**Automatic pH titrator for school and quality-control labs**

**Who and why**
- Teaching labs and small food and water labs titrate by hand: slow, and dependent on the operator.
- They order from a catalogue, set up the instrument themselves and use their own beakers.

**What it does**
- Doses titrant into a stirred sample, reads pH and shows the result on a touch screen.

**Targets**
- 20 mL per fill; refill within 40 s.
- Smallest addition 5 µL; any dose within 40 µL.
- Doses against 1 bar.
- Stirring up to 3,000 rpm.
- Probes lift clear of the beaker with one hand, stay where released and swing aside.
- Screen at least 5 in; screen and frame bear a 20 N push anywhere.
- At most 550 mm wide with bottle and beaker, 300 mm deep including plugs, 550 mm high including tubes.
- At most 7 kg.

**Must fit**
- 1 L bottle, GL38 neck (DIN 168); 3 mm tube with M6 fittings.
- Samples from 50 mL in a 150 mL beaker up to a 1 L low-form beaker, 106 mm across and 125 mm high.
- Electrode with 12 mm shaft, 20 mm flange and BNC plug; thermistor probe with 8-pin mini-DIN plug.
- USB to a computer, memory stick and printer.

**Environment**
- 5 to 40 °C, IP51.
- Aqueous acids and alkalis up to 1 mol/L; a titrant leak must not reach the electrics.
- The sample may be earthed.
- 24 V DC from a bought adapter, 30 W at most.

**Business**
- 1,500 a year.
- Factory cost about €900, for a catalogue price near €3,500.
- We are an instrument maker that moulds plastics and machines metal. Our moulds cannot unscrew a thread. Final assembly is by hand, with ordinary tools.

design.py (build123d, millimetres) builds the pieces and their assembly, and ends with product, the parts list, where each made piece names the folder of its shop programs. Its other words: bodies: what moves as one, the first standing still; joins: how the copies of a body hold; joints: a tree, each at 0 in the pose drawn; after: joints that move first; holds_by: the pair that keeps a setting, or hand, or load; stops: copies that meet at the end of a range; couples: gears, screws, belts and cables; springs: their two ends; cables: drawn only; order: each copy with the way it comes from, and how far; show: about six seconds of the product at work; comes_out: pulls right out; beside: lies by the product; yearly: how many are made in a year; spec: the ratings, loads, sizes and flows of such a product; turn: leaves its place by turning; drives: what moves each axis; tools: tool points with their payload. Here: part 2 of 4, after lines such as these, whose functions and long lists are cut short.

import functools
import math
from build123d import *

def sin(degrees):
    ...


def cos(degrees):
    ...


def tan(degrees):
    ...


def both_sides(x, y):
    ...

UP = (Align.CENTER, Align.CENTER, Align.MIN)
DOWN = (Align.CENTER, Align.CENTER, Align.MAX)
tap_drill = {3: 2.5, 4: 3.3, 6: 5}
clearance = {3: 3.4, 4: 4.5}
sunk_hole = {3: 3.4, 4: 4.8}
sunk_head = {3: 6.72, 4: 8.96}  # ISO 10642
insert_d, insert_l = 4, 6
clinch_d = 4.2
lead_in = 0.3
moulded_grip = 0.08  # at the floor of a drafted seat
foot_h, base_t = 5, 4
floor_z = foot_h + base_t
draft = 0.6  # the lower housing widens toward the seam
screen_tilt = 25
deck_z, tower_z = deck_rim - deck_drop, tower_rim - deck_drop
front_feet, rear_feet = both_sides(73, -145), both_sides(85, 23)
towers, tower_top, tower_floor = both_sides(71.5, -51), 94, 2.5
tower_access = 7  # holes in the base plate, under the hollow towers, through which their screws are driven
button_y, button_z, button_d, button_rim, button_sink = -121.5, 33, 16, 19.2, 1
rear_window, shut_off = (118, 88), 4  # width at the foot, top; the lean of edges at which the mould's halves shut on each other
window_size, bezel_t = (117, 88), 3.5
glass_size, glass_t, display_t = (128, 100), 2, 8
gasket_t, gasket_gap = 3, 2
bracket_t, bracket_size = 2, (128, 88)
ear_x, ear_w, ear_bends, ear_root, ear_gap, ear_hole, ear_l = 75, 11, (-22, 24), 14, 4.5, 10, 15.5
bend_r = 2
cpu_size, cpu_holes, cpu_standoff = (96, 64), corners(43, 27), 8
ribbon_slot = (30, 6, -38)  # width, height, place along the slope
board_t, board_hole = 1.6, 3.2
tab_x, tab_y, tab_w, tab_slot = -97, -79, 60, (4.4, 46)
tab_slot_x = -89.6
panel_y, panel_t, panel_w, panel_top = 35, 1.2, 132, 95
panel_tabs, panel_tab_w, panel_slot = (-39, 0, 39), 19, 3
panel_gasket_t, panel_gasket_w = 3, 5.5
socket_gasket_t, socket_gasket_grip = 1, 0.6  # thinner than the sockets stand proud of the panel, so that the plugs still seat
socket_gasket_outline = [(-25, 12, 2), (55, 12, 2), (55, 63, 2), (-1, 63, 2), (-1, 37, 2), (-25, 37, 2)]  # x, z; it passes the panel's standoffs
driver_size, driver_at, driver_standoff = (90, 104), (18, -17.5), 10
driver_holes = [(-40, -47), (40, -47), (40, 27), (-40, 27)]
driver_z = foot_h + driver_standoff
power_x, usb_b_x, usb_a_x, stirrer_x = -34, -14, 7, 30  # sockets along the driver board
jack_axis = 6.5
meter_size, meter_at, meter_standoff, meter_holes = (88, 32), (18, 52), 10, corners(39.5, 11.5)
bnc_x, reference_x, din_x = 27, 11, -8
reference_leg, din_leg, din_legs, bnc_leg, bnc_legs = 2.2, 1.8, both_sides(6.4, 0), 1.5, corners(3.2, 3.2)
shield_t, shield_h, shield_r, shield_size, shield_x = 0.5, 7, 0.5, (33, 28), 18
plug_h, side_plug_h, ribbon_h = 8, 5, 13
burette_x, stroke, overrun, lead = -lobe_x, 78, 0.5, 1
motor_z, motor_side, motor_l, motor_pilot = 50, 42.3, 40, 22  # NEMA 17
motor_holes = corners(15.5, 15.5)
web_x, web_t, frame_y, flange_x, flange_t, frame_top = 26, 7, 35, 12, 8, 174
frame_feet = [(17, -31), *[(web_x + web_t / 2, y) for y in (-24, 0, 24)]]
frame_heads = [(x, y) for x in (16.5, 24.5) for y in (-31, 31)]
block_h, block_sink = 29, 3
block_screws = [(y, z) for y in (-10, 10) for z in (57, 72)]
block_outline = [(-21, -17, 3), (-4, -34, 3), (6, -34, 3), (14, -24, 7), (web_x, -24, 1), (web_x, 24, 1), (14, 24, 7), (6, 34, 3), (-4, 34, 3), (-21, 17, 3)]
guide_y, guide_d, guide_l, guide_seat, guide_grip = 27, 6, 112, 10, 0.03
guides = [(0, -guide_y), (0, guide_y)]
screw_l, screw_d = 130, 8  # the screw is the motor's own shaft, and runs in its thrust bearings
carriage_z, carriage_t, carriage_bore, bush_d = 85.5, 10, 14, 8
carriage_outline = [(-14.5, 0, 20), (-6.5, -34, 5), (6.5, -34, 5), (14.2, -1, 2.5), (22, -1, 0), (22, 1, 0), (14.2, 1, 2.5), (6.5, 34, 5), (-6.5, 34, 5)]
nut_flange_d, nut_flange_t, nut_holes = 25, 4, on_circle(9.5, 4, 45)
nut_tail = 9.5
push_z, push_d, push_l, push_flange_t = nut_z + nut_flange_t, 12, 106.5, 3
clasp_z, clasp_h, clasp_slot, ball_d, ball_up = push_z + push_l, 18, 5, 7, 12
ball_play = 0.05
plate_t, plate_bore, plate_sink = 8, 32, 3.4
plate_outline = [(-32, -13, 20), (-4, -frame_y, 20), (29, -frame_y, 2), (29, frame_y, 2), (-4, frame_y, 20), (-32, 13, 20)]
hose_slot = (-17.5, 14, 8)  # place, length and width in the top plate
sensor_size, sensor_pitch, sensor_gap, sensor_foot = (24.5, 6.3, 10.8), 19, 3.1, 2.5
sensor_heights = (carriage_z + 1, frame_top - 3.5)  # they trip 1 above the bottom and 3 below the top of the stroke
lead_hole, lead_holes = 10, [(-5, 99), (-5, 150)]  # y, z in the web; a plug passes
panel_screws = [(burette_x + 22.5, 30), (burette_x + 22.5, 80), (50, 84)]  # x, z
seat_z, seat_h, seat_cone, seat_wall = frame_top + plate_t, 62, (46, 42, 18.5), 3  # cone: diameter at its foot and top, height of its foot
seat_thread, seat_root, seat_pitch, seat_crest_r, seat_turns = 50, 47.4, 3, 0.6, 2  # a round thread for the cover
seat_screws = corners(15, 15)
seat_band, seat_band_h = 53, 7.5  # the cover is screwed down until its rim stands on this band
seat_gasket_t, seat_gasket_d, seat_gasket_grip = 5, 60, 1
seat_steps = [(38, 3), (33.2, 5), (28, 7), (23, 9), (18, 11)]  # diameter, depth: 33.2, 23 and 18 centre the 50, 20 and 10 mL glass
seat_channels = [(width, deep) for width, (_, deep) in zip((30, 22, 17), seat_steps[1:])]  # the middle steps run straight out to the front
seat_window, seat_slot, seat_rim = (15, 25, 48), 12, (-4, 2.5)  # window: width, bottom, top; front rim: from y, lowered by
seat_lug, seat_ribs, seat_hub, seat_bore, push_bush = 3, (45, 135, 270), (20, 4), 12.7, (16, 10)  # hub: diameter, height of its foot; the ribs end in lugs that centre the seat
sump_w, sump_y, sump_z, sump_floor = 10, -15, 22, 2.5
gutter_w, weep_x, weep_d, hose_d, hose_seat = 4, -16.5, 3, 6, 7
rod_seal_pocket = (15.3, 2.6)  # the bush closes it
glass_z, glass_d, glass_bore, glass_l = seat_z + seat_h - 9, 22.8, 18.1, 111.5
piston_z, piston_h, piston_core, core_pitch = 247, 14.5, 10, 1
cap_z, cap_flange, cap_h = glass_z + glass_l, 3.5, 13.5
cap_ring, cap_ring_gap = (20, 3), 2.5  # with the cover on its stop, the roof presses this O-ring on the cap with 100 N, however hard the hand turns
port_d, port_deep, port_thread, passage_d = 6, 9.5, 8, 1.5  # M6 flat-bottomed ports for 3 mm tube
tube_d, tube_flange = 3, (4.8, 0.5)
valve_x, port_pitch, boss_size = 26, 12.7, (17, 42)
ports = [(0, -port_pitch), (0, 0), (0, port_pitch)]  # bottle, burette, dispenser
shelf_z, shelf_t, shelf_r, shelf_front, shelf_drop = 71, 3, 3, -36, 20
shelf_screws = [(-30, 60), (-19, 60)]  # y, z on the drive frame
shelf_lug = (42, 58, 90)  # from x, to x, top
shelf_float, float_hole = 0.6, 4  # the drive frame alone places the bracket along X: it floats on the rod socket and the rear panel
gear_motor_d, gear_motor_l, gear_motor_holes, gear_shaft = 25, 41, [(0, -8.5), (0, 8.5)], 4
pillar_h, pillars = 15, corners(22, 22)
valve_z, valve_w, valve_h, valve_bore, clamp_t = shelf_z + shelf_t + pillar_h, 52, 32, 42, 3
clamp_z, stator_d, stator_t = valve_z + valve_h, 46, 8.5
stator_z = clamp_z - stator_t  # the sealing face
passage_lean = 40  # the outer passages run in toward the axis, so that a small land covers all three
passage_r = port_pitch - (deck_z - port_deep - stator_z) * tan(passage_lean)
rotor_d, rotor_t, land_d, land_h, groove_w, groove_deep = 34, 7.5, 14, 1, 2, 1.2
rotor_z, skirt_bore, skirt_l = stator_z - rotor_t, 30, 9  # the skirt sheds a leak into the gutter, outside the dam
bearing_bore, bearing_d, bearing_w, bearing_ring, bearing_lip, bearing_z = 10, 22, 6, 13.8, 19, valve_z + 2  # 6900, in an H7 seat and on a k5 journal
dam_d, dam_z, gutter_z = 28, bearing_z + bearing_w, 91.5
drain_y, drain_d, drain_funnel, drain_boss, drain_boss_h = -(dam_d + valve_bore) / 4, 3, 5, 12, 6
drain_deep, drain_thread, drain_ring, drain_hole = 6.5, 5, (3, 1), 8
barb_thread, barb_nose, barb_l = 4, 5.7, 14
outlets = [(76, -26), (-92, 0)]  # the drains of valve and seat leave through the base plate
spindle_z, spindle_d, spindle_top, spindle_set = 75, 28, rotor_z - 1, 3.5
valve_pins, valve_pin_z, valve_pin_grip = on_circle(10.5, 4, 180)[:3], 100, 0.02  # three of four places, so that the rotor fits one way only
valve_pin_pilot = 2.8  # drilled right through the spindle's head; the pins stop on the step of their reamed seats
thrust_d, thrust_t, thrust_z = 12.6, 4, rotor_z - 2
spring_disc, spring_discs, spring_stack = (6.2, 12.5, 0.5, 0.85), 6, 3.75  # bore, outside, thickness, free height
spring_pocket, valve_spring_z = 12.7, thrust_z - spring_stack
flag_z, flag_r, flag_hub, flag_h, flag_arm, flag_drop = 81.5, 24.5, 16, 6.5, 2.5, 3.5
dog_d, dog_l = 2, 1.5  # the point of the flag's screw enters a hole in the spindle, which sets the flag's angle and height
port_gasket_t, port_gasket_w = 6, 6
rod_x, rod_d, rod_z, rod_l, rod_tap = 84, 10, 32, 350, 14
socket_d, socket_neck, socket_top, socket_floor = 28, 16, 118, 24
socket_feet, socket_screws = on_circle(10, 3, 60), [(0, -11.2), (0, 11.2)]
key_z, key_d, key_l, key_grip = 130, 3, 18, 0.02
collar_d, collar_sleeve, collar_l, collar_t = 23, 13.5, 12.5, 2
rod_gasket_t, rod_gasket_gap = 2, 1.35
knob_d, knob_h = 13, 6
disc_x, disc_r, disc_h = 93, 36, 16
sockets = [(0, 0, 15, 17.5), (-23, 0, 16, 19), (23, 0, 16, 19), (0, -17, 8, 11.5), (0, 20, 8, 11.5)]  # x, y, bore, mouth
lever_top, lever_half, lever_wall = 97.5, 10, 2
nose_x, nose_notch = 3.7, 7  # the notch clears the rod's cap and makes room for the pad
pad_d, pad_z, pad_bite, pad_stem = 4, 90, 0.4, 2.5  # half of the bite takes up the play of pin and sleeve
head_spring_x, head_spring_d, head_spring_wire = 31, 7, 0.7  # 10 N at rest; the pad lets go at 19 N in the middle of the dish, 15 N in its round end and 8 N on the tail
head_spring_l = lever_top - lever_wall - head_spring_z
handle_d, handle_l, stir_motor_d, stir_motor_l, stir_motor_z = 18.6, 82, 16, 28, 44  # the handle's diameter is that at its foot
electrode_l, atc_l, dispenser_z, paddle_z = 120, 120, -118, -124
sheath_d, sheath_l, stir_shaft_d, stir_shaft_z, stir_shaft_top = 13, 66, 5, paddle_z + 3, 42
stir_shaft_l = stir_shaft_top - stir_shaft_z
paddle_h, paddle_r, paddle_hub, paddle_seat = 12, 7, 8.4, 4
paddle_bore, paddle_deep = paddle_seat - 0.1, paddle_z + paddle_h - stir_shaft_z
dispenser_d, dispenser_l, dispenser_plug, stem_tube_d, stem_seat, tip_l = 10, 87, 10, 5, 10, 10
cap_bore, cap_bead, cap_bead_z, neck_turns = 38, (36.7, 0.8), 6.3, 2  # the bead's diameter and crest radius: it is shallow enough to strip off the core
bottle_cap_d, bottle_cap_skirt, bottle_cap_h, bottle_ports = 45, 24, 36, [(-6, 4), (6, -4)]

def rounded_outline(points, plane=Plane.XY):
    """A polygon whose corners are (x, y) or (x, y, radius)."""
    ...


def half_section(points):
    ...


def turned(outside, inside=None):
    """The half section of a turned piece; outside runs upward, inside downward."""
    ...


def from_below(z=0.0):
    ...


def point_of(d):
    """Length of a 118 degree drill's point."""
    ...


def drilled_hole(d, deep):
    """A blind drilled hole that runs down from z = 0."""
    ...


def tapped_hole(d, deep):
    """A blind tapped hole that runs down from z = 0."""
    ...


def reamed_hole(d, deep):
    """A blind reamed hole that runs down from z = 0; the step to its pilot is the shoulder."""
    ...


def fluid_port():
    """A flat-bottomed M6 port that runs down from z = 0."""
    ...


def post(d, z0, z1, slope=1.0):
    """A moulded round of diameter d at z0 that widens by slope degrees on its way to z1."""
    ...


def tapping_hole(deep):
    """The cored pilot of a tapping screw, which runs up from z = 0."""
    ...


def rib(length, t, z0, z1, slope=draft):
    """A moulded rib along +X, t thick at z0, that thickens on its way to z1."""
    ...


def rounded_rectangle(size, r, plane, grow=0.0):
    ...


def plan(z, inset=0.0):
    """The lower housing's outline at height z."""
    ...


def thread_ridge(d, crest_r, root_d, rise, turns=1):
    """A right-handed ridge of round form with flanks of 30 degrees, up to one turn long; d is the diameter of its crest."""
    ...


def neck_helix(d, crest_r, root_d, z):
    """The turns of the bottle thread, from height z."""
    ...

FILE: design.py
def bottle_cap_moulding():
    r, top = bottle_cap_d / 2, bottle_cap_h
    with BuildPart() as cap:
        revolve(rounded_outline([(cap_bore / 2 + bottle_cap_skirt * tan(1), 0), (r, 0), (r - 0.3, bottle_cap_skirt + 2.4, 2), (18, bottle_cap_skirt + 2.4), (17.5, top, 5), (0, top), (0, top - 2.2), (15.2, top - 2.2, 2.8), (15.6, bottle_cap_skirt), (cap_bore / 2, bottle_cap_skirt)], Plane.XZ), Axis.Z)
        for turn in neck_helix(*cap_bead, cap_bore + 1, cap_bead_z):  # GL38
            add(turn)
        with PolarLocations(r - 0.3, 24):
            add(post(1.4, bottle_cap_skirt - 2, 0, 0.6))  # grip ribs
        with Locations(*bottle_ports):
            add(post(9.4, top - port_deep - 2, top - 2))
        with Locations(*[(x, y, top) for x, y in bottle_ports]):
            add([post(tap_drill[port_d], -port_deep, 0, draft), post(tube_d + 0.2, -port_deep - 2, -port_deep)], mode=Mode.SUBTRACT)
    return cap.part


def make_bottle_cap():
    with BuildPart() as cap:
        add(bottle_cap_moulding())
        with Locations(*[(x, y, bottle_cap_h) for x, y in bottle_ports]):
            Hole(port_d / 2, port_thread)  # tapped M6
    return cap.part


def paddle_moulding():
    with BuildPart() as paddle:
        add(post(paddle_hub, paddle_h, 0))
        with PolarLocations(0, 3):
            add(rib(paddle_r, 1.3, paddle_h - 3, 0, 1))
        add(post(2 * paddle_r - 0.5, paddle_h, 0), mode=Mode.INTERSECT)
        add(post(paddle_bore - 0.4, stir_shaft_z - paddle_z - 1.5, paddle_h), mode=Mode.SUBTRACT)
    return paddle.part


def make_paddle():
    with BuildPart() as paddle:
        add(paddle_moulding())
        with Locations((0, 0, paddle_h)):
            add(drilled_hole(paddle_bore, paddle_deep), mode=Mode.SUBTRACT)
    return paddle.part


# ---------------------------------------------------------------- sheet
def shifted(points, x, y=0.0):
    return [(p[0] + x, p[1] + y) for p in points]


base_sunk = [(4, shifted(frame_feet, burette_x)), (3, shifted(socket_feet, rod_x))]  # thread, places


def base_blank(outlet_d=port_d):
    with BuildSketch() as blank:
        add(plan(floor_z, 0.4).moved(Pos(0, 0, -floor_z)))
        with Locations((tab_x + 10, tab_y)):
            RectangleRounded(20, tab_w, 3)
        with Locations((tab_slot_x, tab_y)):
            RectangleRounded(*tab_slot, 0.5, mode=Mode.SUBTRACT)
        with Locations(*[(x, panel_y - 0.2 + panel_slot / 2) for x in panel_tabs]):
            RectangleRounded(panel_tab_w + 0.4, panel_slot, 0.4, mode=Mode.SUBTRACT)
        for d, places in [(clearance[3], front_feet + rear_feet), (8.5, [(rod_x, 0)]), (tower_access, towers), (outlet_d, outlets), (clinch_d, shifted(driver_holes, *driver_at)), *[(sunk_hole[m], at) for m, at in base_sunk]]:
            with Locations(*places):
                Circle(d / 2, mode=Mode.SUBTRACT)
    return blank.sketch


def make_base_plate():
    with BuildPart() as plate:
        extrude(base_blank(), base_t)
        for m, places in base_sunk:
            with Locations(*places):
                Cone(sunk_head[m] / 2, m / 2, (sunk_head[m] - m) / 2, align=UP, mode=Mode.SUBTRACT)
    return plate.part


# Rear sockets: place along the driver board, width, height
box_sockets = {"power": (power_x, 9, 11), "usb b": (usb_b_x, 12, 11), "usb a": (usb_a_x, 14.5, 15.7), "stirrer": (stirrer_x, 9, 11)}
round_sockets = {"bnc": (bnc_x, 12.2), "reference": (reference_x, 7), "din": (din_x, 13)}  # place along the measuring board, diameter


def panel_blank():
    with BuildSketch() as blank:
        add(rounded_outline([(-panel_w / 2, floor_z), (panel_w / 2, floor_z), (panel_w / 2, panel_top, 3), (-panel_w / 2, panel_top, 3)]))
        with Locations(*[(x, floor_z) for x in panel_tabs]):
            RectangleRounded(panel_tab_w, 2 * base_t - 0.4, 0.8)
        for x, w, h in box_sockets.values():
            with Locations((driver_at[0] + x, driver_z + board_t + h / 2)):
                RectangleRounded(w + 1, h + 1, 0.5, mode=Mode.SUBTRACT)
        with Locations(panel_screws[2]):
            SlotCenterToCenter(2 * shelf_float, clearance[3], mode=Mode.SUBTRACT)
        for d, places in [(clearance[3], panel_screws[:2]), (clinch_d, shifted(meter_holes, *meter_at)), *[(d + 0.8, [(meter_at[0] + x, meter_at[1])]) for x, d in round_sockets.values()]]:
            with Locations(*places):
                Circle(d / 2, mode=Mode.SUBTRACT)
    return blank.sketch


def make_rear_panel():
    with BuildPart() as panel:
        extrude(panel_blank(), panel_t)
    return panel.part


def bracket_blank(reach):
    """The display bracket's flat, with its four fingers running on by reach past the knees."""
    with BuildSketch() as blank:
        RectangleRounded(*bracket_size, 4)
        for s in (-1, 1):
            for knee in ear_bends:
                inner, outer = s * (ear_x - ear_w / 2), s * (ear_x + ear_w / 2)
                add(rounded_outline([(0, knee - ear_root), (outer, knee - ear_root, 2), (outer, knee + reach), (inner, knee + reach), (inner, knee - ear_gap, 1), (0, knee - ear_gap)][::s]))
        with Locations((0, ribbon_slot[2])):
            SlotOverall(*ribbon_slot[:2], mode=Mode.SUBTRACT)
        with Locations(*cpu_holes):
            Circle(clinch_d / 2, mode=Mode.SUBTRACT)
    return blank.sketch


def make_display_bracket():
    t, c, s = bracket_t, cos(screen_tilt), sin(screen_tilt)
    with BuildPart() as bracket:  # its face is at z = 0; the ears are bent level
        extrude(bracket_blank(-2), -t)
        for knee in ear_bends:
            tip = (knee + ear_l * c, -ear_l * s)
            ear = [(knee - 2, 0), (knee, 0, bend_r + t), tip, (tip[0] - t * s, tip[1] - t * c), (knee - t * tan(screen_tilt / 2), -t, bend_r), (knee - 2, -t)]
            for x in (-ear_x, ear_x):
                extrude(rounded_outline(ear, Plane.YZ.offset(x)), ear_w / 2, both=True)
                with Locations(Location((x, knee + ear_hole * c, -ear_hole * s), (-screen_tilt, 0, 0))):
                    Cylinder(clearance[3] / 2, 2 * t + 1, mode=Mode.SUBTRACT)
    return bracket.part


shelf_left, shelf_rear, shelf_rod = burette_x + web_x + web_t - valve_x, 27, rod_x - valve_x
valve_sensors = both_sides(flag_r, 0)
valve_sensor_holes = [(x + s * sensor_pitch / 2, 0) for x, _ in valve_sensors for s in (-1, 1)]
shelf_lug_hole = (panel_screws[2][0] - valve_x, panel_screws[2][1] - shelf_z)


def shelf_blank(left, rear):
    """The valve bracket's flat, from the flange's edge at left to the lug's edge at rear."""
    a, b = (x - valve_x for x in shelf_lug[:2])
    with BuildSketch() as blank:
        add(rounded_outline([(left, shelf_front), (36, shelf_front, 10), (shelf_rod + 14, -11, 8), (shelf_rod + 14, 11, 8), (shelf_rod, 17, 8), (b, 24, 2), (b, rear), (a, rear), (a, shelf_rear, 1), (left, shelf_rear)]))
        with Locations((shelf_rod, 0)):
            SlotCenterToCenter(2 * shelf_float, socket_neck + 0.2, mode=Mode.SUBTRACT)
        for d, places in [(7.2, [(0, 0)]), (drain_hole, [(0, drain_y)]), (clearance[3], gear_motor_holes + pillars)]:
            with Locations(*places):
                Circle(d / 2, mode=Mode.SUBTRACT)
    return blank.sketch


def make_valve_bracket():
    t, zone = shelf_t, shelf_t + shelf_r
    with BuildPart() as bracket:
        extrude(shelf_blank(shelf_left + zone, panel_y - zone), t)
        flange = [(shelf_left + zone + 1, t), (shelf_left, t, zone), (shelf_left, t - shelf_drop), (shelf_left + t, t - shelf_drop), (shelf_left + t, 0, shelf_r), (shelf_left + zone + 1, 0)]
        extrude(rounded_outline(flange, Plane.XZ.offset(-shelf_front)), shelf_rear - shelf_front, dir=(0, 1, 0))
        top = shelf_lug[2] - shelf_z
        lug = [(panel_y - zone - 1, 0), (panel_y, 0, zone), (panel_y, top), (panel_y - t, top), (panel_y - t, t, shelf_r), (panel_y - zone - 1, t)]
        extrude(rounded_outline(lug, Plane.YZ.offset(shelf_lug[0] - valve_x)), shelf_lug[1] - shelf_lug[0], dir=(1, 0, 0))
        with Locations(*[Plane.YZ.offset(shelf_left) * Pos(y, z - shelf_z) for y, z in shelf_screws]):
            Cylinder(clearance[4] / 2, 3 * t, mode=Mode.SUBTRACT)
        with Locations(Plane.XZ.offset(-panel_y) * Pos(*shelf_lug_hole), *valve_sensor_holes):
            Cylinder(3 / 2, 3 * t, mode=Mode.SUBTRACT)  # tapped M3
        with Locations(*shifted(socket_screws, shelf_rod)):
            Cylinder(float_hole / 2, 3 * t, mode=Mode.SUBTRACT)
    return bracket.part


def shield_blank(reach):
    """The shield's top, with its four sides running on by reach past the start of their bends."""
    length, width = (size - 2 * (shield_r + shield_t) for size in shield_size)
    with BuildSketch() as blank:
        Rectangle(length, width)
        if reach:
            Rectangle(length + 2 * reach, width - 2 * shield_t)
            Rectangle(length - 2 * shield_t, width + 2 * reach)
    return blank.sketch


def make_shield():
    t, zone = shield_t, shield_r + shield_t
    with BuildPart() as shield:  # a can, soldered down all round on the front end's own ground
        extrude(shield_blank(0).moved(Pos(0, 0, shield_h)), -t)
        for plane, (span, run) in ((Plane.XZ, shield_size), (Plane.YZ, shield_size[::-1])):
            x = span / 2
            arch = [(x, 0), (x, shield_h, zone), (-x, shield_h, zone), (-x, 0), (t - x, 0), (t - x, shield_h - t, shield_r), (x - t, shield_h - t, shield_r), (x - t, 0)]
            extrude(rounded_outline(arch, plane), run / 2 - zone - t, both=True)
    return shield.part


# Gaskets: size and corner radius, outside and inside
screen_gasket_edges = ((glass_size[0] - 0.6, glass_size[1] - 0.6), 2), ((window_size[0] + 1, window_size[1] + 1), 3)
port_gasket_edges = ((boss_size[0] + 2 * port_gasket_w, boss_size[1] + 2 * port_gasket_w), 12), (boss_size, 8)


def make_screen_gasket():
    outside, inside = screen_gasket_edges
    with BuildPart() as gasket:  # drawn free; fitted, it is squeezed by a third
        extrude(rounded_rectangle(*outside, Plane.XY), gasket_t)
        extrude(rounded_rectangle(*inside, Plane.XY), gasket_t, mode=Mode.SUBTRACT)
    return gasket.part


def make_port_gasket():
    outside, inside = port_gasket_edges
    with BuildPart() as gasket:  # drawn free; fitted, it is squeezed by a third
        extrude(rounded_rectangle(*outside, Plane.XY), port_gasket_t)
        extrude(rounded_rectangle(*inside, Plane.XY), port_gasket_t, mode=Mode.SUBTRACT)
    return gasket.part


def make_rod_gasket():
    return make_ring(collar_sleeve, collar_d, rod_gasket_t)  # drawn free; fitted, it is squeezed by a third


def make_seat_gasket():
    return make_ring(seat_band - seat_gasket_grip, seat_gasket_d, seat_gasket_t)  # drawn free; it is stretched on the seat's band, and the deck squeezes it by 30%


def panel_gasket_outline():
    """An arch round the rear window, whose legs stand on the base plate."""
    x, top, w = rear_window[0] / 2 + 0.5, rear_window[1] + 0.5, panel_gasket_w
    half = [(x, top, 1), (x, floor_z), (x + w, floor_z), (x + w, top + w, 3)]
    return half + [(-p[0], *p[1:]) for p in reversed(half)]


def make_panel_gasket():
    with BuildPart() as gasket:  # self-adhesive, drawn free
        extrude(rounded_outline(panel_gasket_outline()), panel_gasket_t)
    return gasket.part


def make_socket_gasket():
    with BuildPart() as gasket:  # self-adhesive, drawn free; its openings are stretched over the rear sockets
        extrude(rounded_outline(socket_gasket_outline), socket_gasket_t)
        with BuildSketch():
            for x, w, h in box_sockets.values():
                with Locations((driver_at[0] + x, driver_z + board_t + h / 2)):
                    Rectangle(w - socket_gasket_grip, h - socket_gasket_grip)
            for x, d in round_sockets.values():
                with Locations((meter_at[0] + x, meter_at[1])):
                    Circle((d - socket_gasket_grip) / 2)
        extrude(amount=socket_gasket_t, mode=Mode.SUBTRACT)
    return gasket.part


def bare_board(size, holes, *lugs):
    """lugs: the holes for the sockets' legs, as (diameter, places)."""
    with BuildPart() as board:
        extrude(rounded_rectangle(size, 2, Plane.XY), board_t)
        for d, places in [(board_hole, holes), *lugs]:
            with Locations(*places):
                Hole(d / 2)
    return board.part


def make_driver_board():
    jacks = [at for x in (power_x, stirrer_x) for at in shifted([(0, -13.7), (0, -7.7), (-4.7, -10.7)], x, socket_mouth)]
    usb = shifted(both_sides(6, -10.4), usb_b_x, socket_mouth) + shifted(both_sides(6.6, -10.4) + both_sides(6.6, -16), usb_a_x, socket_mouth)
    return bare_board(driver_size, driver_holes, (1.6, jacks), (2.3, usb))


def make_processor_board():
    return bare_board(cpu_size, cpu_holes)


def make_measuring_board():
    return bare_board(meter_size, meter_holes, (bnc_leg, shifted(bnc_legs, bnc_x)), (reference_leg, [(reference_x, 0)]), (din_leg, shifted(din_legs, din_x)))


# ---------------------------------------------------------------- piston drive
frame_h, frame_tap = frame_top - floor_z, 8.5
frame_section = [(flange_x, -frame_y, 1), (web_x + web_t, -frame_y, 1), (web_x + web_t, frame_y, 1), (flange_x, frame_y, 1),
                 (flange_x, frame_y - flange_t, 1), (web_x, frame_y - flange_t, 2), (web_x, flange_t - frame_y, 2), (flange_x, flange_t - frame_y, 1)]
sensor_holes = [(s * sensor_pitch / 2, z) for z in sensor_heights for s in (-1, 1)]


def make_drive_frame():
    with BuildPart() as frame:
        extrude(rounded_outline(frame_section), frame_h)
        with Locations(*[Location((x, y, 0), (180, 0, 0)) for x, y in frame_feet]):
            add(tapped_hole(4, frame_tap + 2), mode=Mode.SUBTRACT)
        with Locations(*[(x, y, frame_h) for x, y in frame_heads]):
            add(tapped_hole(3, frame_tap), mode=Mode.SUBTRACT)
        outside = Plane.YZ.offset(web_x + web_t) * Pos(0, -floor_z)
        with Locations(*[outside * Pos(y, z) for y, z in block_screws]):
            CounterSinkHole(sunk_hole[4] / 2, sunk_head[4] / 2, web_t, 90)
        with Locations(*[outside * Pos(y, z) for y, z in lead_holes]):
            Hole(lead_hole / 2, web_t)
        with Locations(*[outside * Pos(y, z) for y, z in sensor_holes]):
            Hole(3 / 2, web_t)
        for y, z in shelf_screws:
            with Locations(outside * Pos(y, z)):
                if abs(y) > frame_y - flange_t:
                    add(tapped_hole(4, frame_tap), mode=Mode.SUBTRACT)
                else:
                    Hole(4 / 2, web_t)
        with Locations(*[Location((x - burette_x, frame_y, z - floor_z), (-90, 0, 0)) for x, z in panel_screws[:2]]):
            Hole(3 / 2, flange_t)
    return frame.part


block_pilot, block_tap = motor_pilot + 0.1, 8


def make_motor_block():
    with BuildPart() as block:
        extrude(rounded_outline(block_outline), block_h)
        with Locations((0, 0, block_h)):
            Hole(block_pilot / 2)
            with Locations(*motor_holes):
                CounterBoreHole(clearance[3] / 2, 3, block_sink)
            with Locations(*guides):
                add(reamed_hole(guide_d - guide_grip, guide_seat), mode=Mode.SUBTRACT)
        Cone(block_pilot / 2 + lead_in, block_pilot / 2, lead_in, align=UP, mode=Mode.SUBTRACT)
        with Locations(*[Plane.YZ.offset(web_x) * Pos(y, z - motor_z) for y, z in block_screws]):
            add(tapped_hole(4, block_tap), mode=Mode.SUBTRACT)
    return block.part


def hose_way():
    with BuildSketch() as sketch:
        with Locations((hose_slot[0], 0)):
            SlotOverall(*hose_slot[1:])
    return sketch.sketch


def make_top_plate():
    with BuildPart() as plate:  # it also backs the seat's gasket
        extrude(rounded_outline(plate_outline), plate_t)
        extrude(hose_way(), plate_t, mode=Mode.SUBTRACT)
        with Locations((0, 0, plate_t)):
            CounterSinkHole(plate_bore / 2, plate_bore / 2 + 0.4, None, 90)
            with Locations(*guides):
                Hole(guide_d / 2 + 0.01)
            with Locations(*frame_heads):
                CounterBoreHole(clearance[3] / 2, 3, plate_sink)
        with Locations(*[Location((x, y, 0), (180, 0, 0)) for x, y in seat_screws]):
            CounterBoreHole(clearance[3] / 2, 3, plate_sink)
    return plate.part


def make_carriage():
    with BuildPart() as carriage:  # the blade on its +X side runs through the light barriers
        extrude(rounded_outline(carriage_outline), carriage_t)
        with Locations((0, 0, carriage_t)):
            CounterSinkHole(carriage_bore / 2, carriage_bore / 2 + 0.3, None, 90)
            with Locations(*guides):
                CounterSinkHole(bush_d / 2, bush_d / 2 + 0.3, None, 90)
            with Locations(*nut_holes):
                Hole(3 / 2)
    return carriage.part


nut_spigot = (11, 1.5)
drive_nut_outside = [(carriage_bore / 2 - 0.02, -nut_tail, 0.5), (carriage_bore / 2 - 0.02, 0),
                     (nut_flange_d / 2, 0), (nut_flange_d / 2, nut_flange_t), (nut_spigot[0] / 2 - 0.02, nut_flange_t), (nut_spigot[0] / 2 - 0.02, nut_flange_t + nut_spigot[1], 0.3)]


def make_drive_nut():
    with BuildPart() as nut:  # plain: the take-up after each fill, and the piston's drag, keep it on its dosing flank
        revolve(turned(drive_nut_outside), Axis.Z)
        Hole(screw_d / 2)
        with Locations(*nut_holes):
            Hole(clearance[3] / 2)
    return nut.part


push_bore, push_deep, clasp_spigot = 8.5, 82, (6, 9)
push_rod_outside = [(nut_flange_d / 2, 0), (nut_flange_d / 2, push_flange_t, 0.3), (push_d / 2 - 0.02, push_flange_t), (push_d / 2 - 0.02, push_l, 0.5)]
push_rod_inside = [(0, push_l), (0, push_deep + point_of(push_bore)), (push_bore / 2, push_deep), (push_bore / 2, nut_spigot[1] + 0.2), (nut_spigot[0] / 2, nut_spigot[1] + 0.2), (nut_spigot[0] / 2, 0)]


def make_push_rod():
    with BuildPart() as rod:
        revolve(turned(push_rod_outside, push_rod_inside), Axis.Z)
        with Locations((0, 0, push_l)):
            add(reamed_hole(clasp_spigot[0], clasp_spigot[1] + 1), mode=Mode.SUBTRACT)
        with Locations(*nut_holes):
            Hole(clearance[3] / 2)
    return rod.part


clasp_outside = [(clasp_spigot[0] / 2 + 0.015, -clasp_spigot[1], 0.5), (clasp_spigot[0] / 2 + 0.015, 0), (push_d / 2 - 0.1, 0), (push_d / 2 - 0.1, clasp_h, 0.6)]


ball_seat = ball_d / 2 / sin(59) - point_of(ball_d - 0.2)  # past the axis; the drill's point then stops the ball on the axis


def make_clasp():
    with BuildPart() as clasp:  # the piston's ball slides in from the front
        revolve(turned(clasp_outside), Axis.Z)
        with Locations(Plane.XZ.offset(push_d / 2) * Pos(0, ball_up)):
            add(drilled_hole(ball_d - 0.2, push_d / 2 + ball_seat), mode=Mode.SUBTRACT)
            Hole((ball_d + ball_play) / 2, push_d / 2 + ball_seat - 0.5)
        with BuildSketch(Plane((0, -push_d / 2, ball_up + 1))):
            SlotCenterToCenter(push_d, clasp_slot, rotation=90)
        extrude(amount=clasp_h, mode=Mode.SUBTRACT)
    return clasp.part


# ---------------------------------------------------------------- burette
ball_z, piston_neck, piston_seat = clasp_z + ball_up, 4.4, 10
core_relief = (8.6, 2)
piston_shoulder = piston_z - ball_z
ball_back = ball_d / 2 * cos(45)
piston_skirt, flange_d, energiser = 4.5, 14, (11.2, 2)  # energiser: the O-ring's bore as fitted, and its cord
energiser_z, energiser_w = -piston_skirt / 2, 2.6  # from the piston's shoulder
piston_rod_outside = [(ball_back, ball_back), (piston_neck / 2, 2 * ball_back - piston_neck / 2), (piston_neck / 2, 7), (3, 7.8), (3, piston_shoulder - piston_skirt),
                      (flange_d / 2, piston_shoulder - piston_skirt), (flange_d / 2, piston_shoulder),
                      (core_relief[0] / 2, piston_shoulder), (core_relief[0] / 2, piston_shoulder + core_relief[1]), (piston_core / 2, piston_shoulder + core_relief[1]), (piston_core / 2, piston_shoulder + piston_seat - 0.5, 0.7)]


def make_piston_rod():
    with BuildPart() as rod:  # M10 x 1; the PTFE head is screwed down on its flange
        revolve(turned(piston_rod_outside), Axis.Z)
        Sphere(ball_d / 2)
        with Locations((0, 0, piston_shoulder + energiser_z - energiser_w / 2)):
            add(make_ring(energiser[0], flange_d + 1, energiser_w), mode=Mode.SUBTRACT)
    return rod.part


# Only glass and PTFE touch the titrant: lips seal the piston and the cap. The piston's front lip wipes, and a hard, dry O-ring under its skirt keeps the other two pressed on the glass when cold PTFE shrinks
plug_r, lip_r, lip_land, lip_ramp = glass_bore / 2 - 0.3, glass_bore / 2 + 0.03, 0.4, 0.6  # the narrow lips yield to the bore, and drag with about 55 N
skirt_r = flange_d / 2 + 0.2


def with_lips(low, heights):
    """The outside of a PTFE plug, from its lower end to its last lip."""
    lip = [(plug_r, -lip_land / 2 - lip_ramp), (lip_r, -lip_land / 2), (lip_r, lip_land / 2), (plug_r, lip_land / 2 + lip_ramp)]
    return [(plug_r, low), *[(r, z + up) for z in heights for r, up in lip]]


piston_head_outside = [*with_lips(-piston_skirt, (energiser_z - 1, energiser_z + 1, piston_h - 1.5)), (plug_r, piston_h, 0.5)]
piston_head_inside = [(0, piston_h), (0, 0), (skirt_r, 0), (skirt_r, 1 - piston_skirt), (skirt_r + 0.4, -piston_skirt)]


def make_piston_head():
    with BuildPart() as head:
        revolve(turned(piston_head_outside, piston_head_inside), Axis.Z)
        Cylinder(piston_core / 2, piston_seat + core_pitch / 2, align=UP, mode=Mode.SUBTRACT)  # tapped M10 x 1
        Cylinder((piston_core - core_pitch) / 2, piston_seat + 2 * core_pitch, align=UP, mode=Mode.SUBTRACT)
    return head.part


cap_plug, cap_step = 6, cap_flange + 1.7  # the step centres the cap's ring over the wall of the glass, on whose lapped end the flange seals behind the lips
cap_funnel = 14  # it leads bubbles to the port, and lets the pressure spread the plug's lips
burette_cap_outside = [*with_lips(-cap_plug, (1.2 - cap_plug, 3.2 - cap_plug)), (plug_r, 0), (13, 0),
                       (13, cap_flange, 0.4), (cap_ring[0] / 2, cap_flange), (cap_ring[0] / 2, cap_step), (7, cap_step), (7, cap_h, 0.6)]


def make_burette_cap():
    with BuildPart() as cap:
        revolve(turned(burette_cap_outside), Axis.Z)
        with Locations((0, 0, cap_h)):
            add(fluid_port(), mode=Mode.SUBTRACT)
            Hole(passage_d / 2)
        with Locations((0, 0, -cap_plug)):
            Cone(cap_funnel / 2, 0, cap_funnel / 2, align=UP, mode=Mode.SUBTRACT)
    return cap.part


window_r, seat_roof, seat_boss_d, seat_rib_t = 3.5, (49, 54), 6, 1.6  # roof: its underside at the hub and at the cone
rod_seal_z = seat_hub[1] + push_bush[1]
seat_bore_z, hose_z = rod_seal_z + rod_seal_pocket[1], sump_z - sump_floor
seat_thread_z = seat_band_h + seat_pitch - 0.2  # the ridge bears on the lower flank of the cover's groove


def seat_window_core(length):
    width, bottom, top = seat_window
    with BuildPart() as window:
        extrude(rounded_rectangle((width, top - bottom), window_r, Plane.XZ * Pos(0, (top + bottom) / 2)), length, taper=-1)
    return window.part


def seat_well():
    """All that opens upward: the rod's bore, sump, gutter, slot, steps and channels."""
    reach, half = seat_thread / 2, gutter_w / 2
    with BuildPart() as well:
        add(post(seat_bore, seat_bore_z, seat_h, draft))
        floor = [(sump_w / 2, 0), (0, 0), (0, half), (weep_x - half, half, half - 0.1), (weep_x - half, -half, half - 0.1), (-9, -half), (-sump_w / 2, -8),
                 (-sump_w / 2, sump_y - sump_w / 2, sump_w / 2 - 0.1), (sump_w / 2, sump_y - sump_w / 2, sump_w / 2 - 0.1)]
        extrude(rounded_outline(floor, Plane.XY.offset(sump_z)), seat_h - sump_z, taper=-draft)
        with Locations(Rot(0, 0, -90)):
            add(rib(reach, seat_slot, seat_window[2] - 4, seat_h))
        with Locations((0, 0, seat_h)):
            for d, deep in seat_steps:
                Cylinder(d / 2, deep, align=DOWN)
            for channel_w, deep in seat_channels:
                Box(channel_w, reach, deep, align=(Align.CENTER, Align.MAX, Align.MAX))
        with Locations((0, seat_rim[0], seat_h)):
            Box(2 * reach, reach, seat_rim[1], align=(Align.CENTER, Align.MAX, Align.MAX))
    return well.part

def seat_hollow():
    """All that opens downward: the room between hub and cone, the seats of bush, seal and hose, and the screws' pilots."""
    (hub_d, hub_z), (foot_d, top_d, foot_z), (roof_in, roof_out) = seat_hub, seat_cone, seat_roof
    band_r, neck_r, hub_r = seat_band / 2 - 3.7, seat_root / 2 - seat_wall, hub_d / 2
    cone_r = foot_d / 2 - seat_wall - (foot_d - top_d) / 2 * (roof_out - foot_z) / (seat_h - foot_z)
    with BuildPart() as hollow:
        revolve(rounded_outline([(0, 0), (band_r, 0), (band_r - 0.1, seat_band_h - seat_wall, 1), (neck_r, seat_band_h - seat_wall), (foot_d / 2 - seat_wall, foot_z), (cone_r, roof_out, seat_wall / 2),
                                 (hub_r + (roof_in - hub_z) * tan(draft), roof_in, seat_wall / 2), (hub_r, hub_z), (0, hub_z)], Plane.XZ), Axis.Z)
        with Locations(Rot(0, 0, -90)):  # the walls of the window
            add(rib(band_r, seat_window[0] + 2 * sump_floor - 1, hose_z, seat_h), mode=Mode.SUBTRACT)
        with Locations(Rot(0, 0, 180)):  # and of the gutter
            add(rib(band_r, hose_d + 3.6, hose_z, seat_h), mode=Mode.SUBTRACT)
        with Locations((weep_x, 0)):
            add(post(hose_d + 3.2, hose_z - hose_seat, hose_z, draft), mode=Mode.SUBTRACT)
        with Locations(*seat_screws):
            add(post(seat_boss_d, 0, seat_h, draft), mode=Mode.SUBTRACT)
        with Locations(*[Rot(0, 0, turn) for turn in seat_ribs]):
            add([Pos(hub_r - 1, 0) * rib(band_r, seat_rib_t, hub_z, seat_h), seat_rib_foot()], mode=Mode.SUBTRACT)
        with Locations(*seat_screws):
            add(tapping_hole(12))
        add([post(push_bush[0] - 0.6, rod_seal_z, hub_z, draft), post(rod_seal_pocket[0], seat_bore_z, rod_seal_z, draft)])
        with Locations((weep_x, 0)):
            add([post(hose_d, hose_z, hose_z - hose_seat, draft), post(weep_d, sump_z, hose_z, draft)])
    return hollow.part


def seat_rib_foot():
    """It passes the push rod's flange, stands on the top plate, and enters its bore with a lug."""
    inner, lug_r, outer = nut_flange_d / 2 + 1, plate_bore / 2 - 0.1, seat_band / 2 - 2
    with BuildPart() as foot:
        add(rib(outer, seat_rib_t - 0.15, -seat_lug, seat_hub[1]))
        extrude(rounded_outline([(inner + 0.2, -seat_lug), (lug_r - 0.4, -seat_lug), (lug_r, 1 - seat_lug), (lug_r, 0), (outer, 0), (outer, seat_hub[1]), (inner, seat_hub[1])], Plane.XZ), 2, both=True, mode=Mode.INTERSECT)
    return foot.part


def burette_seat_moulding():
    foot_d, top_d, foot_z = seat_cone
    with BuildPart() as seat:
        revolve(turned([(seat_band / 2, 0, 0.3), (seat_band / 2, seat_band_h, 0.3), (seat_root / 2, seat_band_h), (seat_root / 2, foot_z - 0.7), (foot_d / 2, foot_z), (top_d / 2, seat_h, 0.5)]), Axis.Z)
        for k in range(seat_turns):
            add(Pos(0, 0, seat_thread_z + k * seat_pitch) * thread_ridge(seat_thread, seat_crest_r, seat_root - 0.2, seat_pitch))
        with Locations(*[Rot(0, 0, turn) for turn in seat_ribs]):
            add(seat_rib_foot())
        add([seat_hollow(), seat_window_core(seat_thread / 2), seat_well()], mode=Mode.SUBTRACT)
    return seat.part


def make_burette_seat():
    with BuildPart() as seat:
        add(burette_seat_moulding())
        Cylinder(push_bush[0] / 2, rod_seal_z, align=UP, mode=Mode.SUBTRACT)  # reamed for the bush
    return seat.part


# ---------------------------------------------------------------- valve
valve_corner, boss_play, boss_lead_in = 4, 0.1, 0.5


def make_valve_body():
    with BuildPart() as body:
        extrude(rounded_rectangle((valve_w, valve_w), valve_corner, Plane.XY), valve_h)
        with Locations((0, drain_y)):
            Cylinder(drain_boss / 2, drain_boss_h, align=DOWN)
        room = [(0, valve_z), (bearing_lip / 2, valve_z), (bearing_lip / 2, bearing_z), (bearing_d / 2, bearing_z), (bearing_d / 2, dam_z, lead_in), (dam_d / 2, dam_z), (dam_d / 2, gutter_z),
                (valve_bore / 2, gutter_z), (valve_bore / 2, stator_z), (stator_d / 2, stator_z), (stator_d / 2, clamp_z - lead_in), (stator_d / 2 + lead_in, clamp_z), (0, clamp_z)]
        revolve(half_section(room).moved(Pos(0, 0, -valve_z)), Axis.Z, mode=Mode.SUBTRACT)
        with Locations(*pillars):
            Hole(clearance[3] / 2)
        with Locations((0, drain_y, gutter_z - valve_z)):
            CounterSinkHole(drain_d / 2, drain_funnel / 2, drain_boss_h, 90)
        with Locations((0, drain_y, -drain_boss_h)):
            Cylinder(tap_drill[port_d] / 2, drain_deep, align=UP, mode=Mode.SUBTRACT)
            Cylinder(port_d / 2, drain_thread, align=UP, mode=Mode.SUBTRACT)  # tapped M6
    return body.part


def boss_outline(play=0.0):
    with BuildSketch() as sketch:
        SlotOverall(boss_size[1] + 2 * play, boss_size[0] + 2 * play, rotation=90)
    return sketch.sketch


# Where each passage leaves the sealing face, the way it runs, and its length to the port's floor
passages = [((0, s * passage_r, 0), (0, sin(s * passage_lean), cos(s * passage_lean)), (deck_z - port_deep - stator_z) / cos(s * passage_lean)) for s in (-1, 0, 1)]


def make_valve_stator():
    with BuildPart() as stator:
        Cylinder(stator_d / 2 - 0.04, stator_t, align=UP)
        extrude(boss_outline(), deck_z - stator_z)
        chamfer(stator.edges().group_by(Axis.Z)[-1], boss_lead_in)
        with Locations(*[(x, y, deck_z - stator_z) for x, y in ports]):
            add(fluid_port(), mode=Mode.SUBTRACT)
        for start, way, length in passages:
            with Locations(Plane(start, z_dir=way) * Pos(0, 0, length / 2)):
                Cylinder(passage_d / 2, length + 2, mode=Mode.SUBTRACT)
    return stator.part


def clamp_blank():
    with BuildSketch() as blank:
        RectangleRounded(valve_w, valve_w, valve_corner)
        add(boss_outline(boss_play), mode=Mode.SUBTRACT)
        with Locations(*pillars):
            Circle(clearance[3] / 2, mode=Mode.SUBTRACT)
    return blank.sketch


def make_stator_plate():
    with BuildPart() as plate:  # screwed down on the metal body, it backs the stator and clocks it by its boss
        extrude(clamp_blank(), clamp_t)
    return plate.part


rotor_pin_hole, rotor_recess = (3.1, 4), thrust_z + thrust_t - rotor_z
valve_rotor_outside = [(rotor_d / 2, -skirt_l), (rotor_d / 2, rotor_t - land_h, 0.5), (land_d / 2, rotor_t - land_h), (land_d / 2, rotor_t)]
valve_rotor_inside = [(0, rotor_t), (0, rotor_recess), (spring_pocket / 2, rotor_recess), (spring_pocket / 2, 0), (skirt_bore / 2, 0), (skirt_bore / 2, -skirt_l)]


def make_valve_rotor():
    with BuildPart() as rotor:
        revolve(turned(valve_rotor_outside, valve_rotor_inside), Axis.Z)
        with Locations(*valve_pins):
            Cylinder(rotor_pin_hole[0] / 2, rotor_pin_hole[1], align=UP, mode=Mode.SUBTRACT)
        with BuildSketch(Plane((0, passage_r / 2, rotor_t))):  # joins the middle passage to a neighbour
            SlotCenterToCenter(passage_r, groove_w, rotation=90)
        extrude(amount=-groove_deep, mode=Mode.SUBTRACT)
    return rotor.part


thrust_disc_outside = [(thrust_d / 2, 0, 0.1), (thrust_d / 2, thrust_t, lead_in)]


def make_thrust_disc():
    with BuildPart() as disc:  # it spreads the springs' force under the land, and centres the rotor
        revolve(turned(thrust_disc_outside), Axis.Z)
    return disc.part


spindle_l, spindle_bore, stem_d, stem_l = spindle_top - spindle_z, 10, bearing_bore - 0.04, dam_z - spindle_z
flag_screw_z = flag_z + flag_h / 2
valve_spindle_outside = [(stem_d / 2, 0, 0.4), (stem_d / 2, stem_l - bearing_w - 1), (bearing_bore / 2, stem_l - bearing_w), (bearing_bore / 2, stem_l), (bearing_ring / 2 - 0.1, stem_l),
                         (bearing_ring / 2 - 0.1, stem_l + 1), (spindle_d / 2, stem_l + 1), (spindle_d / 2, spindle_l, 0.4)]


def make_valve_spindle():
    with BuildPart() as spindle:
        revolve(turned(valve_spindle_outside), Axis.Z)
        with Locations((0, 0, spindle_l)):
            Hole(spring_pocket / 2, spindle_top - valve_spring_z)
            with Locations(*valve_pins):
                add(reamed_hole(3 - valve_pin_grip, spindle_top - valve_pin_z), mode=Mode.SUBTRACT)
                Hole(valve_pin_pilot / 2)
        with Locations(from_below()):
            add(reamed_hole(gear_shaft + 0.02, spindle_bore), mode=Mode.SUBTRACT)
        with Locations(Plane.ZX * Pos(spindle_set, 0)):
            Cylinder(3 / 2, stem_d, align=UP, mode=Mode.SUBTRACT)
        with Locations(Plane.ZY.offset(stem_d / 2) * Pos(flag_screw_z - spindle_z, 0)):
            add(drilled_hole(dog_d + 0.1, dog_l + 0.2), mode=Mode.SUBTRACT)
    return spindle.part


flag_blade = (2, 4)


def flag_outline():
    with BuildSketch() as sketch:
        Circle(flag_hub / 2)
        Rectangle(flag_r + flag_blade[0] / 2, flag_blade[1], align=(Align.MIN, Align.CENTER))
        fillet([v for v in sketch.vertices() if 0 < v.X < flag_hub], 4)
    return sketch.sketch


def make_valve_flag():
    with BuildPart() as flag:
        Cylinder(flag_hub / 2, flag_h, align=UP)
        extrude(flag_outline().moved(Pos(0, 0, flag_h)), -flag_arm)
        with Locations((flag_r, 0, flag_h)):
            Box(*flag_blade, flag_h + flag_drop, align=DOWN)
        Hole(bearing_bore / 2)
        with Locations(Plane.ZY * Pos(flag_h / 2, 0)):
            Cylinder(3 / 2, flag_hub, align=UP, mode=Mode.SUBTRACT)
    return flag.part


# ---------------------------------------------------------------- stand and probes
socket_h, socket_shoulder, socket_bore, socket_sink, socket_tap = socket_top - floor_z, shelf_z - floor_z, rod_d + 0.1, 9, 7
rod_socket_outside = [(socket_d / 2, 0, 0.4), (socket_d / 2, socket_shoulder, 0.4), (socket_neck / 2, socket_shoulder), (socket_neck / 2, socket_h, 0.5)]
rod_socket_inside = [(socket_bore / 2, socket_h, 0.6), (socket_bore / 2, rod_z - floor_z), (2, rod_z - floor_z), (2, socket_floor - floor_z), (socket_sink / 2, socket_floor - floor_z), (socket_sink / 2, 0)]


def make_rod_socket():
    with BuildPart() as socket:  # the thread in its floor keeps the rod's screw captive
        revolve(turned(rod_socket_outside, rod_socket_inside), Axis.Z)
        with Locations(*[Pos(x, y) * from_below() for x, y in socket_feet], *[(x, y, socket_shoulder) for x, y in socket_screws]):
            add(tapped_hole(3, socket_tap), mode=Mode.SUBTRACT)
    return socket.part


stand_rod_outside = [(rod_d / 2, 0, 0.6), (rod_d / 2, rod_l, 0.6)]


def make_stand_rod():
    with BuildPart() as rod:
        revolve(turned(stand_rod_outside), Axis.Z)
        with Locations((0, 0, rod_l), from_below()):
            add(tapped_hole(4, rod_tap), mode=Mode.SUBTRACT)
        with Locations(Plane.XZ * Pos(0, key_z - rod_z)):
            Cylinder((key_d - key_grip) / 2, rod_d, mode=Mode.SUBTRACT)
    return rod.part


def drafted(d, length):
    """The radius to which a moulded diameter grows over a length."""
    return d / 2 + length * tan(draft)


sheath_spigot, handle_bore, cement_gap = (10, 12), 14, 0.05
handle_top_r, handle_mouth_r = drafted(handle_d, handle_l), drafted(stir_motor_d + cement_gap, handle_l - stir_motor_z)


def make_stirrer_handle():
    plug_d, throat = sockets[0][2], sheath_spigot[1] - disc_h
    with BuildPart() as handle:  # the motor is bonded on its shoulder, in line with the shaft; sheath and cap are cemented
        revolve(turned([(drafted(plug_d, -disc_h), -disc_h, 0.5), (plug_d / 2, 0), (handle_d / 2, 0), (handle_top_r, handle_l)],
                       [(handle_mouth_r, handle_l), ((stir_motor_d + cement_gap) / 2, stir_motor_z), (handle_bore / 2, stir_motor_z),
                        (drafted(handle_bore, 2 - stir_motor_z), 2), (4.4, 2), (4.2, throat), (sheath_spigot[0] / 2 + cement_gap, throat), (drafted(*sheath_spigot) + cement_gap, -disc_h)]), Axis.Z)
    return handle.part


cap_spigot, stir_cap_h, stir_cap_t, lead_d = handle_l - stir_motor_z - stir_motor_l, 4, 2, 3
stir_cap_roof = stir_cap_h - stir_cap_t


def make_stirrer_cap():
    spigot, lead_r = 2 * (handle_mouth_r - cement_gap), lead_d / 2 + 0.1
    with BuildPart() as cap:  # its spigot holds the motor down
        revolve(turned([(drafted(spigot, -cap_spigot), -cap_spigot, 0.5), (spigot / 2, 0), (handle_top_r, 0), (handle_top_r - 0.1, stir_cap_h, 1.5)],
                       [(lead_r, stir_cap_h), (lead_r, stir_cap_roof), (spigot / 2 - stir_cap_t, stir_cap_roof), (spigot / 2 - stir_cap_t + 0.2, -cap_spigot)]), Axis.Z)
    return cap.part


stir_seal, stir_bush, sheath_bore = (9, 2), (7, 5), 6
sheath_top, seal_top = sheath_spigot[1] - 0.5, stir_seal[1] - sheath_l
sheath_ledge, bush_core = seal_top + stir_bush[1], stir_bush[0] - 0.6
stir_bush_seat = [(stir_bush[0] / 2 + lead_in, seal_top), (stir_bush[0] / 2, seal_top + lead_in), (stir_bush[0] / 2, sheath_ledge)]


def stirrer_sheath_moulding():
    bore_foot = sheath_ledge + 1.5
    with BuildPart() as sheath:
        revolve(turned([(drafted(sheath_d, -sheath_l), -sheath_l, 0.4), (sheath_d / 2, 0), (drafted(*sheath_spigot), 0), (drafted(sheath_spigot[0], 0.5), sheath_top, 0.4)]), Axis.Z)
        add([post(sheath_bore, bore_foot, sheath_top, draft), post(stir_shaft_d + 0.6, sheath_ledge, bore_foot),
             post(bush_core, sheath_ledge, seal_top, draft), post(stir_seal[0] - moulded_grip, seal_top, -sheath_l, draft)], mode=Mode.SUBTRACT)
    return sheath.part


def make_stirrer_sheath():
    with BuildPart() as sheath:  # the bush's seat is bored to H7, so that the pressed bush keeps its play on the shaft's journal, which is masked from the coat
        add(stirrer_sheath_moulding())
        revolve(turned(stir_bush_seat), Axis.Z, mode=Mode.SUBTRACT)
    return sheath.part


stir_pin, stir_pin_play = (2, 8), 0.03
stirrer_shaft_outside = [(paddle_seat / 2, 0, 0.5), (paddle_seat / 2, paddle_deep), (stir_shaft_d / 2, paddle_deep + 2), (stir_shaft_d / 2, stir_shaft_l, 0.4)]


def make_stirrer_shaft():
    with BuildPart() as shaft:  # the paddle's knurled seat is stepped down, so that it passes bush and seal; the cone opens the lip
        revolve(turned(stirrer_shaft_outside), Axis.Z)
        with Locations((0, 0, stir_shaft_l)):
            add(reamed_hole(stir_pin[0] + stir_pin_play, stir_pin[1]), mode=Mode.SUBTRACT)
    return shaft.part


dispenser_bore, dispenser_relief, dispenser_step, stem_hole = tube_d + 0.2, 4.7, 48, stem_tube_d + 0.1
dispenser_outside = [(sockets[3][2] / 2 - 0.05, -dispenser_plug, 0.8), (sockets[3][2] / 2 - 0.05, 0), (sockets[3][3] / 2 + 0.75, 0), (sockets[3][3] / 2 + 0.75, 3, 0.5), (dispenser_d / 2, 3), (dispenser_d / 2, dispenser_l, 0.4)]


def make_dispenser_body():
    with BuildPart() as body:  # a dry holder: one tube of even bore runs from the port's floor to the tip
        revolve(turned(dispenser_outside), Axis.Z)
        with Locations((0, 0, dispenser_l)):
            add(fluid_port(), mode=Mode.SUBTRACT)
            Hole(dispenser_bore / 2)
        with Locations(from_below(-dispenser_plug)):
            add(drilled_hole(dispenser_relief, dispenser_plug + dispenser_step), mode=Mode.SUBTRACT)
            Hole(stem_hole / 2, stem_seat)
            Cone(stem_hole / 2, stem_hole / 2 + lead_in, lead_in, align=DOWN, mode=Mode.SUBTRACT)
    return body.part


def make_ring(bore, d, length):
    """A bush, sleeve, washer, bearing ring or coil spring, standing on z = 0."""
    with BuildPart() as ring:
        Cylinder(d / 2, length, align=UP)
        Hole(bore / 2)
    return ring.part


head_spring_coils, head_spring_free = 7, 21.5


def make_head_spring():
    return make_ring(head_spring_d - 2 * head_spring_wire, head_spring_d, head_spring_l)


# ---------------------------------------------------------------- bought parts
def make_insert():
    with BuildPart() as insert:
        Cylinder(insert_d / 2, insert_l, align=DOWN)
        Hole(3 / 2)
    return insert.part


def make_pin(d, length):
    with BuildPart() as pin:
        revolve(turned([(d / 2, 0, 0.1 * d), (d / 2, length, 0.1 * d)]), Axis.Z)
    return pin.part


def make_o_ring(bore, cord):
    with BuildPart() as ring:
        Torus((bore + cord) / 2, cord / 2)
    return ring.part


def hex_socket(across, z):
    with BuildSketch(Plane.XY.offset(z)) as sketch:
        RegularPolygon(across / 2, 6, major_radius=False)
    return sketch.sketch


def make_cap_screw(length, d=3):
    head, key = {3: (5.5, 2.5), 4: (7, 3)}[d]  # ISO 4762
    with BuildPart() as screw:
        revolve(turned([(d / 2, -length, 0.12 * d), (d / 2, 0), (head / 2, 0), (head / 2, d, 0.25)]), Axis.Z)
        extrude(hex_socket(key, d), -0.55 * d, mode=Mode.SUBTRACT)
    return screw.part


def make_sunk_screw(d, length):
    with BuildPart() as screw:  # ISO 10642
        revolve(turned([(d / 2, -length, 0.1 * d), (d / 2, (d - sunk_head[d]) / 2), (sunk_head[d] / 2, 0)]), Axis.Z)
        extrude(hex_socket(0.5 + d / 2, 0), -0.44 * d, mode=Mode.SUBTRACT)
    return screw.part


def make_pan_screw(length, d=3.0):
    """ISO 7045 M3, or a 2.9 tapping screw."""
    head, tip = (5.6, (d / 2, -length, 0.36)) if d == 3 else (5.5, (0.3, -length))
    with BuildPart() as screw:
        revolve(turned([tip, (d / 2, 2.3 - length), (d / 2, 0), (head / 2, 0), (head / 2, 1.1), (2.4, 1.9), (1.6, 2.4)]), Axis.Z)
        with Locations((0, 0, 2.4)):
            for turn in (0, 90):
                Box(2.8, 0.7, 1.4, rotation=(0, 0, turn), align=DOWN, mode=Mode.SUBTRACT)
    return screw.part


def make_set_screw(length):
    with BuildPart() as screw:  # ISO 4026 M3
        revolve(turned([(1.5, -length, 0.36), (1.5, 0)]), Axis.Z)
        extrude(hex_socket(1.5, 0), -1.5, mode=Mode.SUBTRACT)
    return screw.part


def make_captive_screw():
    with BuildPart() as screw:  # M4 x 20 with a waist, T20
        revolve(turned([(2, -20, 0.5), (2, -10.5), (1.5, -10), (1.5, 0), (4, 0), (4, 3.1, 1.2)]), Axis.Z)
        extrude(hex_socket(3.4, 3.1), -1.8, mode=Mode.SUBTRACT)
    return screw.part


thumb_l = 10


def make_thumb_screw():
    with BuildPart() as screw:
        revolve(turned([(2, -thumb_l, 0.5), (2, 0), (knob_d / 2, 0, 0.4), (knob_d / 2, knob_h, 0.6)]), Axis.Z)
        with PolarLocations(knob_d / 2 + 0.1, 24):
            Cylinder(0.45, knob_h, align=UP, mode=Mode.SUBTRACT)
    return screw.part


def make_pillar():
    with BuildPart() as pillar:
        extrude(hex_socket(5.5, 0), pillar_h)
        Hole(1.5)
    return pillar.part


foot_seat = 1  # the steel washer, through which the screw clamps


def make_foot():
    with BuildPart() as foot:
        revolve(half_section([(3.4, -foot_h), (6, -foot_h, 0.7), (6.5, 0), (1.65, 0), (1.65, -foot_seat), (3.4, -foot_seat)]), Axis.Z)
    return foot.part


def make_holder_foot():
    with BuildPart() as foot:
        revolve(turned([(5, -foot_h, 0.8), (5.5, 0), (3.7, 0), (3.7, 4.5, 0.8)]), Axis.Z)
    return foot.part


def make_disc_spring():
    bore, d, t, height = spring_disc
    with BuildPart() as disc:  # drawn free, about its middle
        revolve(half_section([(d / 2, -height / 2), (d / 2, t - height / 2), (bore / 2, height / 2), (bore / 2, height / 2 - t)]), Axis.Z)
    return disc.part


def make_dog_screw():
    with BuildPart() as screw:  # ISO 4028 M3 x 5, standing on the shoulder of its point
        revolve(turned([(dog_d / 2, -dog_l, 0.2), (dog_d / 2, 0), (1.5, 0), (1.5, 5 - dog_l)]), Axis.Z)
        extrude(hex_socket(1.5, 5 - dog_l), -1.5, mode=Mode.SUBTRACT)
    return screw.part


def make_hose_barb():
    with BuildPart() as barb:
        revolve(turned([(2.4, -barb_nose), (2.4, -barb_thread - 0.5), (port_d / 2, -barb_thread), (port_d / 2, 0), (2, 4), (2, barb_l - 4), (2.5, barb_l - 4), (1.9, barb_l)]), Axis.Z)
        extrude(hex_socket(8, 0), 4)
        Hole(1.5)
    return barb.part


def make_brake_pad():
    r, proud = pad_d / 2, nose_notch - rod_d / 2 + pad_bite
    with BuildPart() as pad:  # drawn free; the barb on its stem holds it in the lever's nose
        revolve(rounded_outline([(0, -lever_wall - 1.5), (pad_stem / 2 - 0.4, -lever_wall - 1.5), (pad_stem / 2 + 0.4, -lever_wall), (pad_stem / 2, -lever_wall), (pad_stem / 2, 0), (r, 0), (r, proud, 1.2), (0, proud)], Plane.XZ), Axis.Z)
    return pad.part


def motor_slice(top, length):
    with BuildPart() as block:
        with Locations((0, 0, top)):
            Box(motor_side, motor_side, length, align=DOWN)
        chamfer(block.edges().filter_by(Axis.Z), 4.5)
    return block.part


def make_stepper_caps():
    with BuildPart() as caps:
        add([motor_slice(0, 8), motor_slice(9 - motor_l, 9)])
        Cylinder(motor_pilot / 2, 2, align=UP)
        with Locations((0, 0, 2)):
            Hole(screw_d / 2 + 0.1, 9)
        with Locations(*motor_holes):
            Hole(1.5, 4.5)
    return caps.part


def make_stepper_stator():
    return motor_slice(-8, motor_l - 17)


def make_lead_screw():
    with BuildPart() as screw:
        revolve(turned([(screw_d / 2, -6.8), (screw_d / 2, screw_l, 0.8)]), Axis.Z)
    return screw.part


def make_d_shaft(d, low, high, flat):
    """A motor's shaft; the flat faces +Y."""
    with BuildPart() as shaft:
        revolve(turned([(d / 2, low), (d / 2, high, 0.3)]), Axis.Z)
        if flat:
            with Locations((0, d / 2 - 0.5, high)):
                Box(d, 1, flat, align=(Align.CENTER, Align.MIN, Align.MAX), mode=Mode.SUBTRACT)
    return shaft.part


def make_gear_motor():
    r = gear_motor_d / 2
    with BuildPart() as motor:
        revolve(turned([(3, -gear_motor_l - 1.5), (3, -gear_motor_l), (r - 0.3, -gear_motor_l, 1), (r - 0.3, -21), (r, -21), (r, 0, 0.3), (3.5, 0), (3.5, 2.5)]), Axis.Z)
        with Locations((0, 0, 2.5)):
            Hole(gear_shaft / 2 + 0.03, 8.5)
        with Locations(*gear_motor_holes):
            Hole(1.5, 4)
        with Locations(*[(x, y, -gear_motor_l) for x, y in both_sides(9, 0)]):
            Box(0.5, 2, 3, align=DOWN)  # terminals
    return motor.part


def make_stirrer_motor():
    with BuildPart() as motor:
        revolve(turned([(3, -1), (3, 0), (stir_motor_d / 2, 0, 0.4), (stir_motor_d / 2, stir_motor_l, 0.4)]), Axis.Z)
        with Locations(from_below(-1)):
            Hole(stir_pin[0] / 2 + 0.03, 8)
        with Locations(*[(x, y, stir_motor_l) for x, y in both_sides(3, 0)]):
            Box(0.4, 1.5, 3, align=UP)  # terminals
    return motor.part


def make_light_barrier():
    length, width, height = sensor_size
    with BuildPart() as sensor:
        extrude(rounded_rectangle((length, width), 2, Plane.XY), sensor_foot)
        Box(13, width, height, align=UP)
        with Locations((0, 0, sensor_foot + 0.3)):
            Box(sensor_gap, width, height, align=UP, mode=Mode.SUBTRACT)
        with Locations(*both_sides(sensor_pitch / 2, 0)):
            Hole(1.65)
    return sensor.part


def make_lead_bush():
    r = lead_hole / 2 - 0.03
    with BuildPart() as bush:
        revolve(half_section([(4, -web_t - 1.5), (r - 0.3, -web_t - 1.5), (r + 0.35, -web_t - 0.05), (r, -web_t - 0.05), (r, 0), (r + 1, 0), (r + 1, 1), (4, 1, 0.4)]), Axis.Z)
        Box(lead_hole, 2, 3 * web_t, align=(Align.MIN, Align.CENTER, Align.CENTER), mode=Mode.SUBTRACT)
    return bush.part


def make_display_glass():
    with BuildPart() as glass:
        extrude(rounded_rectangle(glass_size, 2, Plane.XY.offset(display_t)), -glass_t)
    return glass.part


def make_display_case():
    with BuildPart() as case:
        Box(glass_size[0] - 1, glass_size[1] - 1.6, display_t - glass_t, align=UP)
    return case.part


button_l = 24


def make_power_button():
    with BuildPart() as button:
        revolve(turned([(6.5, -button_l), (6.5, -14), (button_d / 2, -14), (button_d / 2, 0), (button_rim / 2, 0), (button_rim / 2, 1.2, 0.3), (7.4, 1.2), (7.4, 0.7), (7, 0.7), (7, 1.2)]), Axis.Z)
        with Locations(*[(x, y, -button_l) for x, y in both_sides(3, 0)]):
            Box(0.5, 2.8, 4, align=DOWN)  # terminals
    return button.part


def make_button_nut():
    with BuildPart() as nut:
        extrude(hex_socket(19, 0), -3)
        Hole(button_d / 2)
    return nut.part


def make_connector(ways, height=plug_h, spacing=2, deep=4.5):
    """A board header with its keyed plug."""
    with BuildPart() as connector:
        Box(spacing * (ways + 0.95), deep, height - 2, align=UP)
        Box(spacing * (ways + 0.7), deep - 0.9, height, align=UP)
        with Locations((0, deep / 2, 1.5)):
            Box(2, 0.8, height - 2.5, align=UP)  # key
    return connector.part


def make_ribbon_connector():
    with BuildPart() as connector:
        Box(40.6, 8.8, 9, align=UP)
        Box(37.8, 6, ribbon_h, align=UP)
    return connector.part


socket_mouth = panel_y + 2.5 - driver_at[1]


def make_board_socket(kind):
    """A socket that stands on the driver board, its mouth at y = 0."""
    _, width, height = box_sockets[kind]
    with BuildPart() as socket:
        Box(width, 16 if "usb" in kind else 14, height, align=(Align.CENTER, Align.MAX, Align.MIN))
        with BuildSketch(Plane.XZ):
            if kind == "usb a":
                with Locations((0, 3.6), (0, 12.1)):
                    Rectangle(12.5, 5.1)
                    with Locations((0, 1.2)):
                        Rectangle(11, 1.8, mode=Mode.SUBTRACT)
            elif kind == "usb b":
                with Locations((0, 5.5)):
                    RectangleRounded(8.5, 7.8, 1.2)
                    Rectangle(5.4, 3.2, mode=Mode.SUBTRACT)
            else:
                with Locations((0, jack_axis)):
                    Circle(5.5 / 2)
        extrude(amount=9.5, mode=Mode.SUBTRACT)
    return socket.part
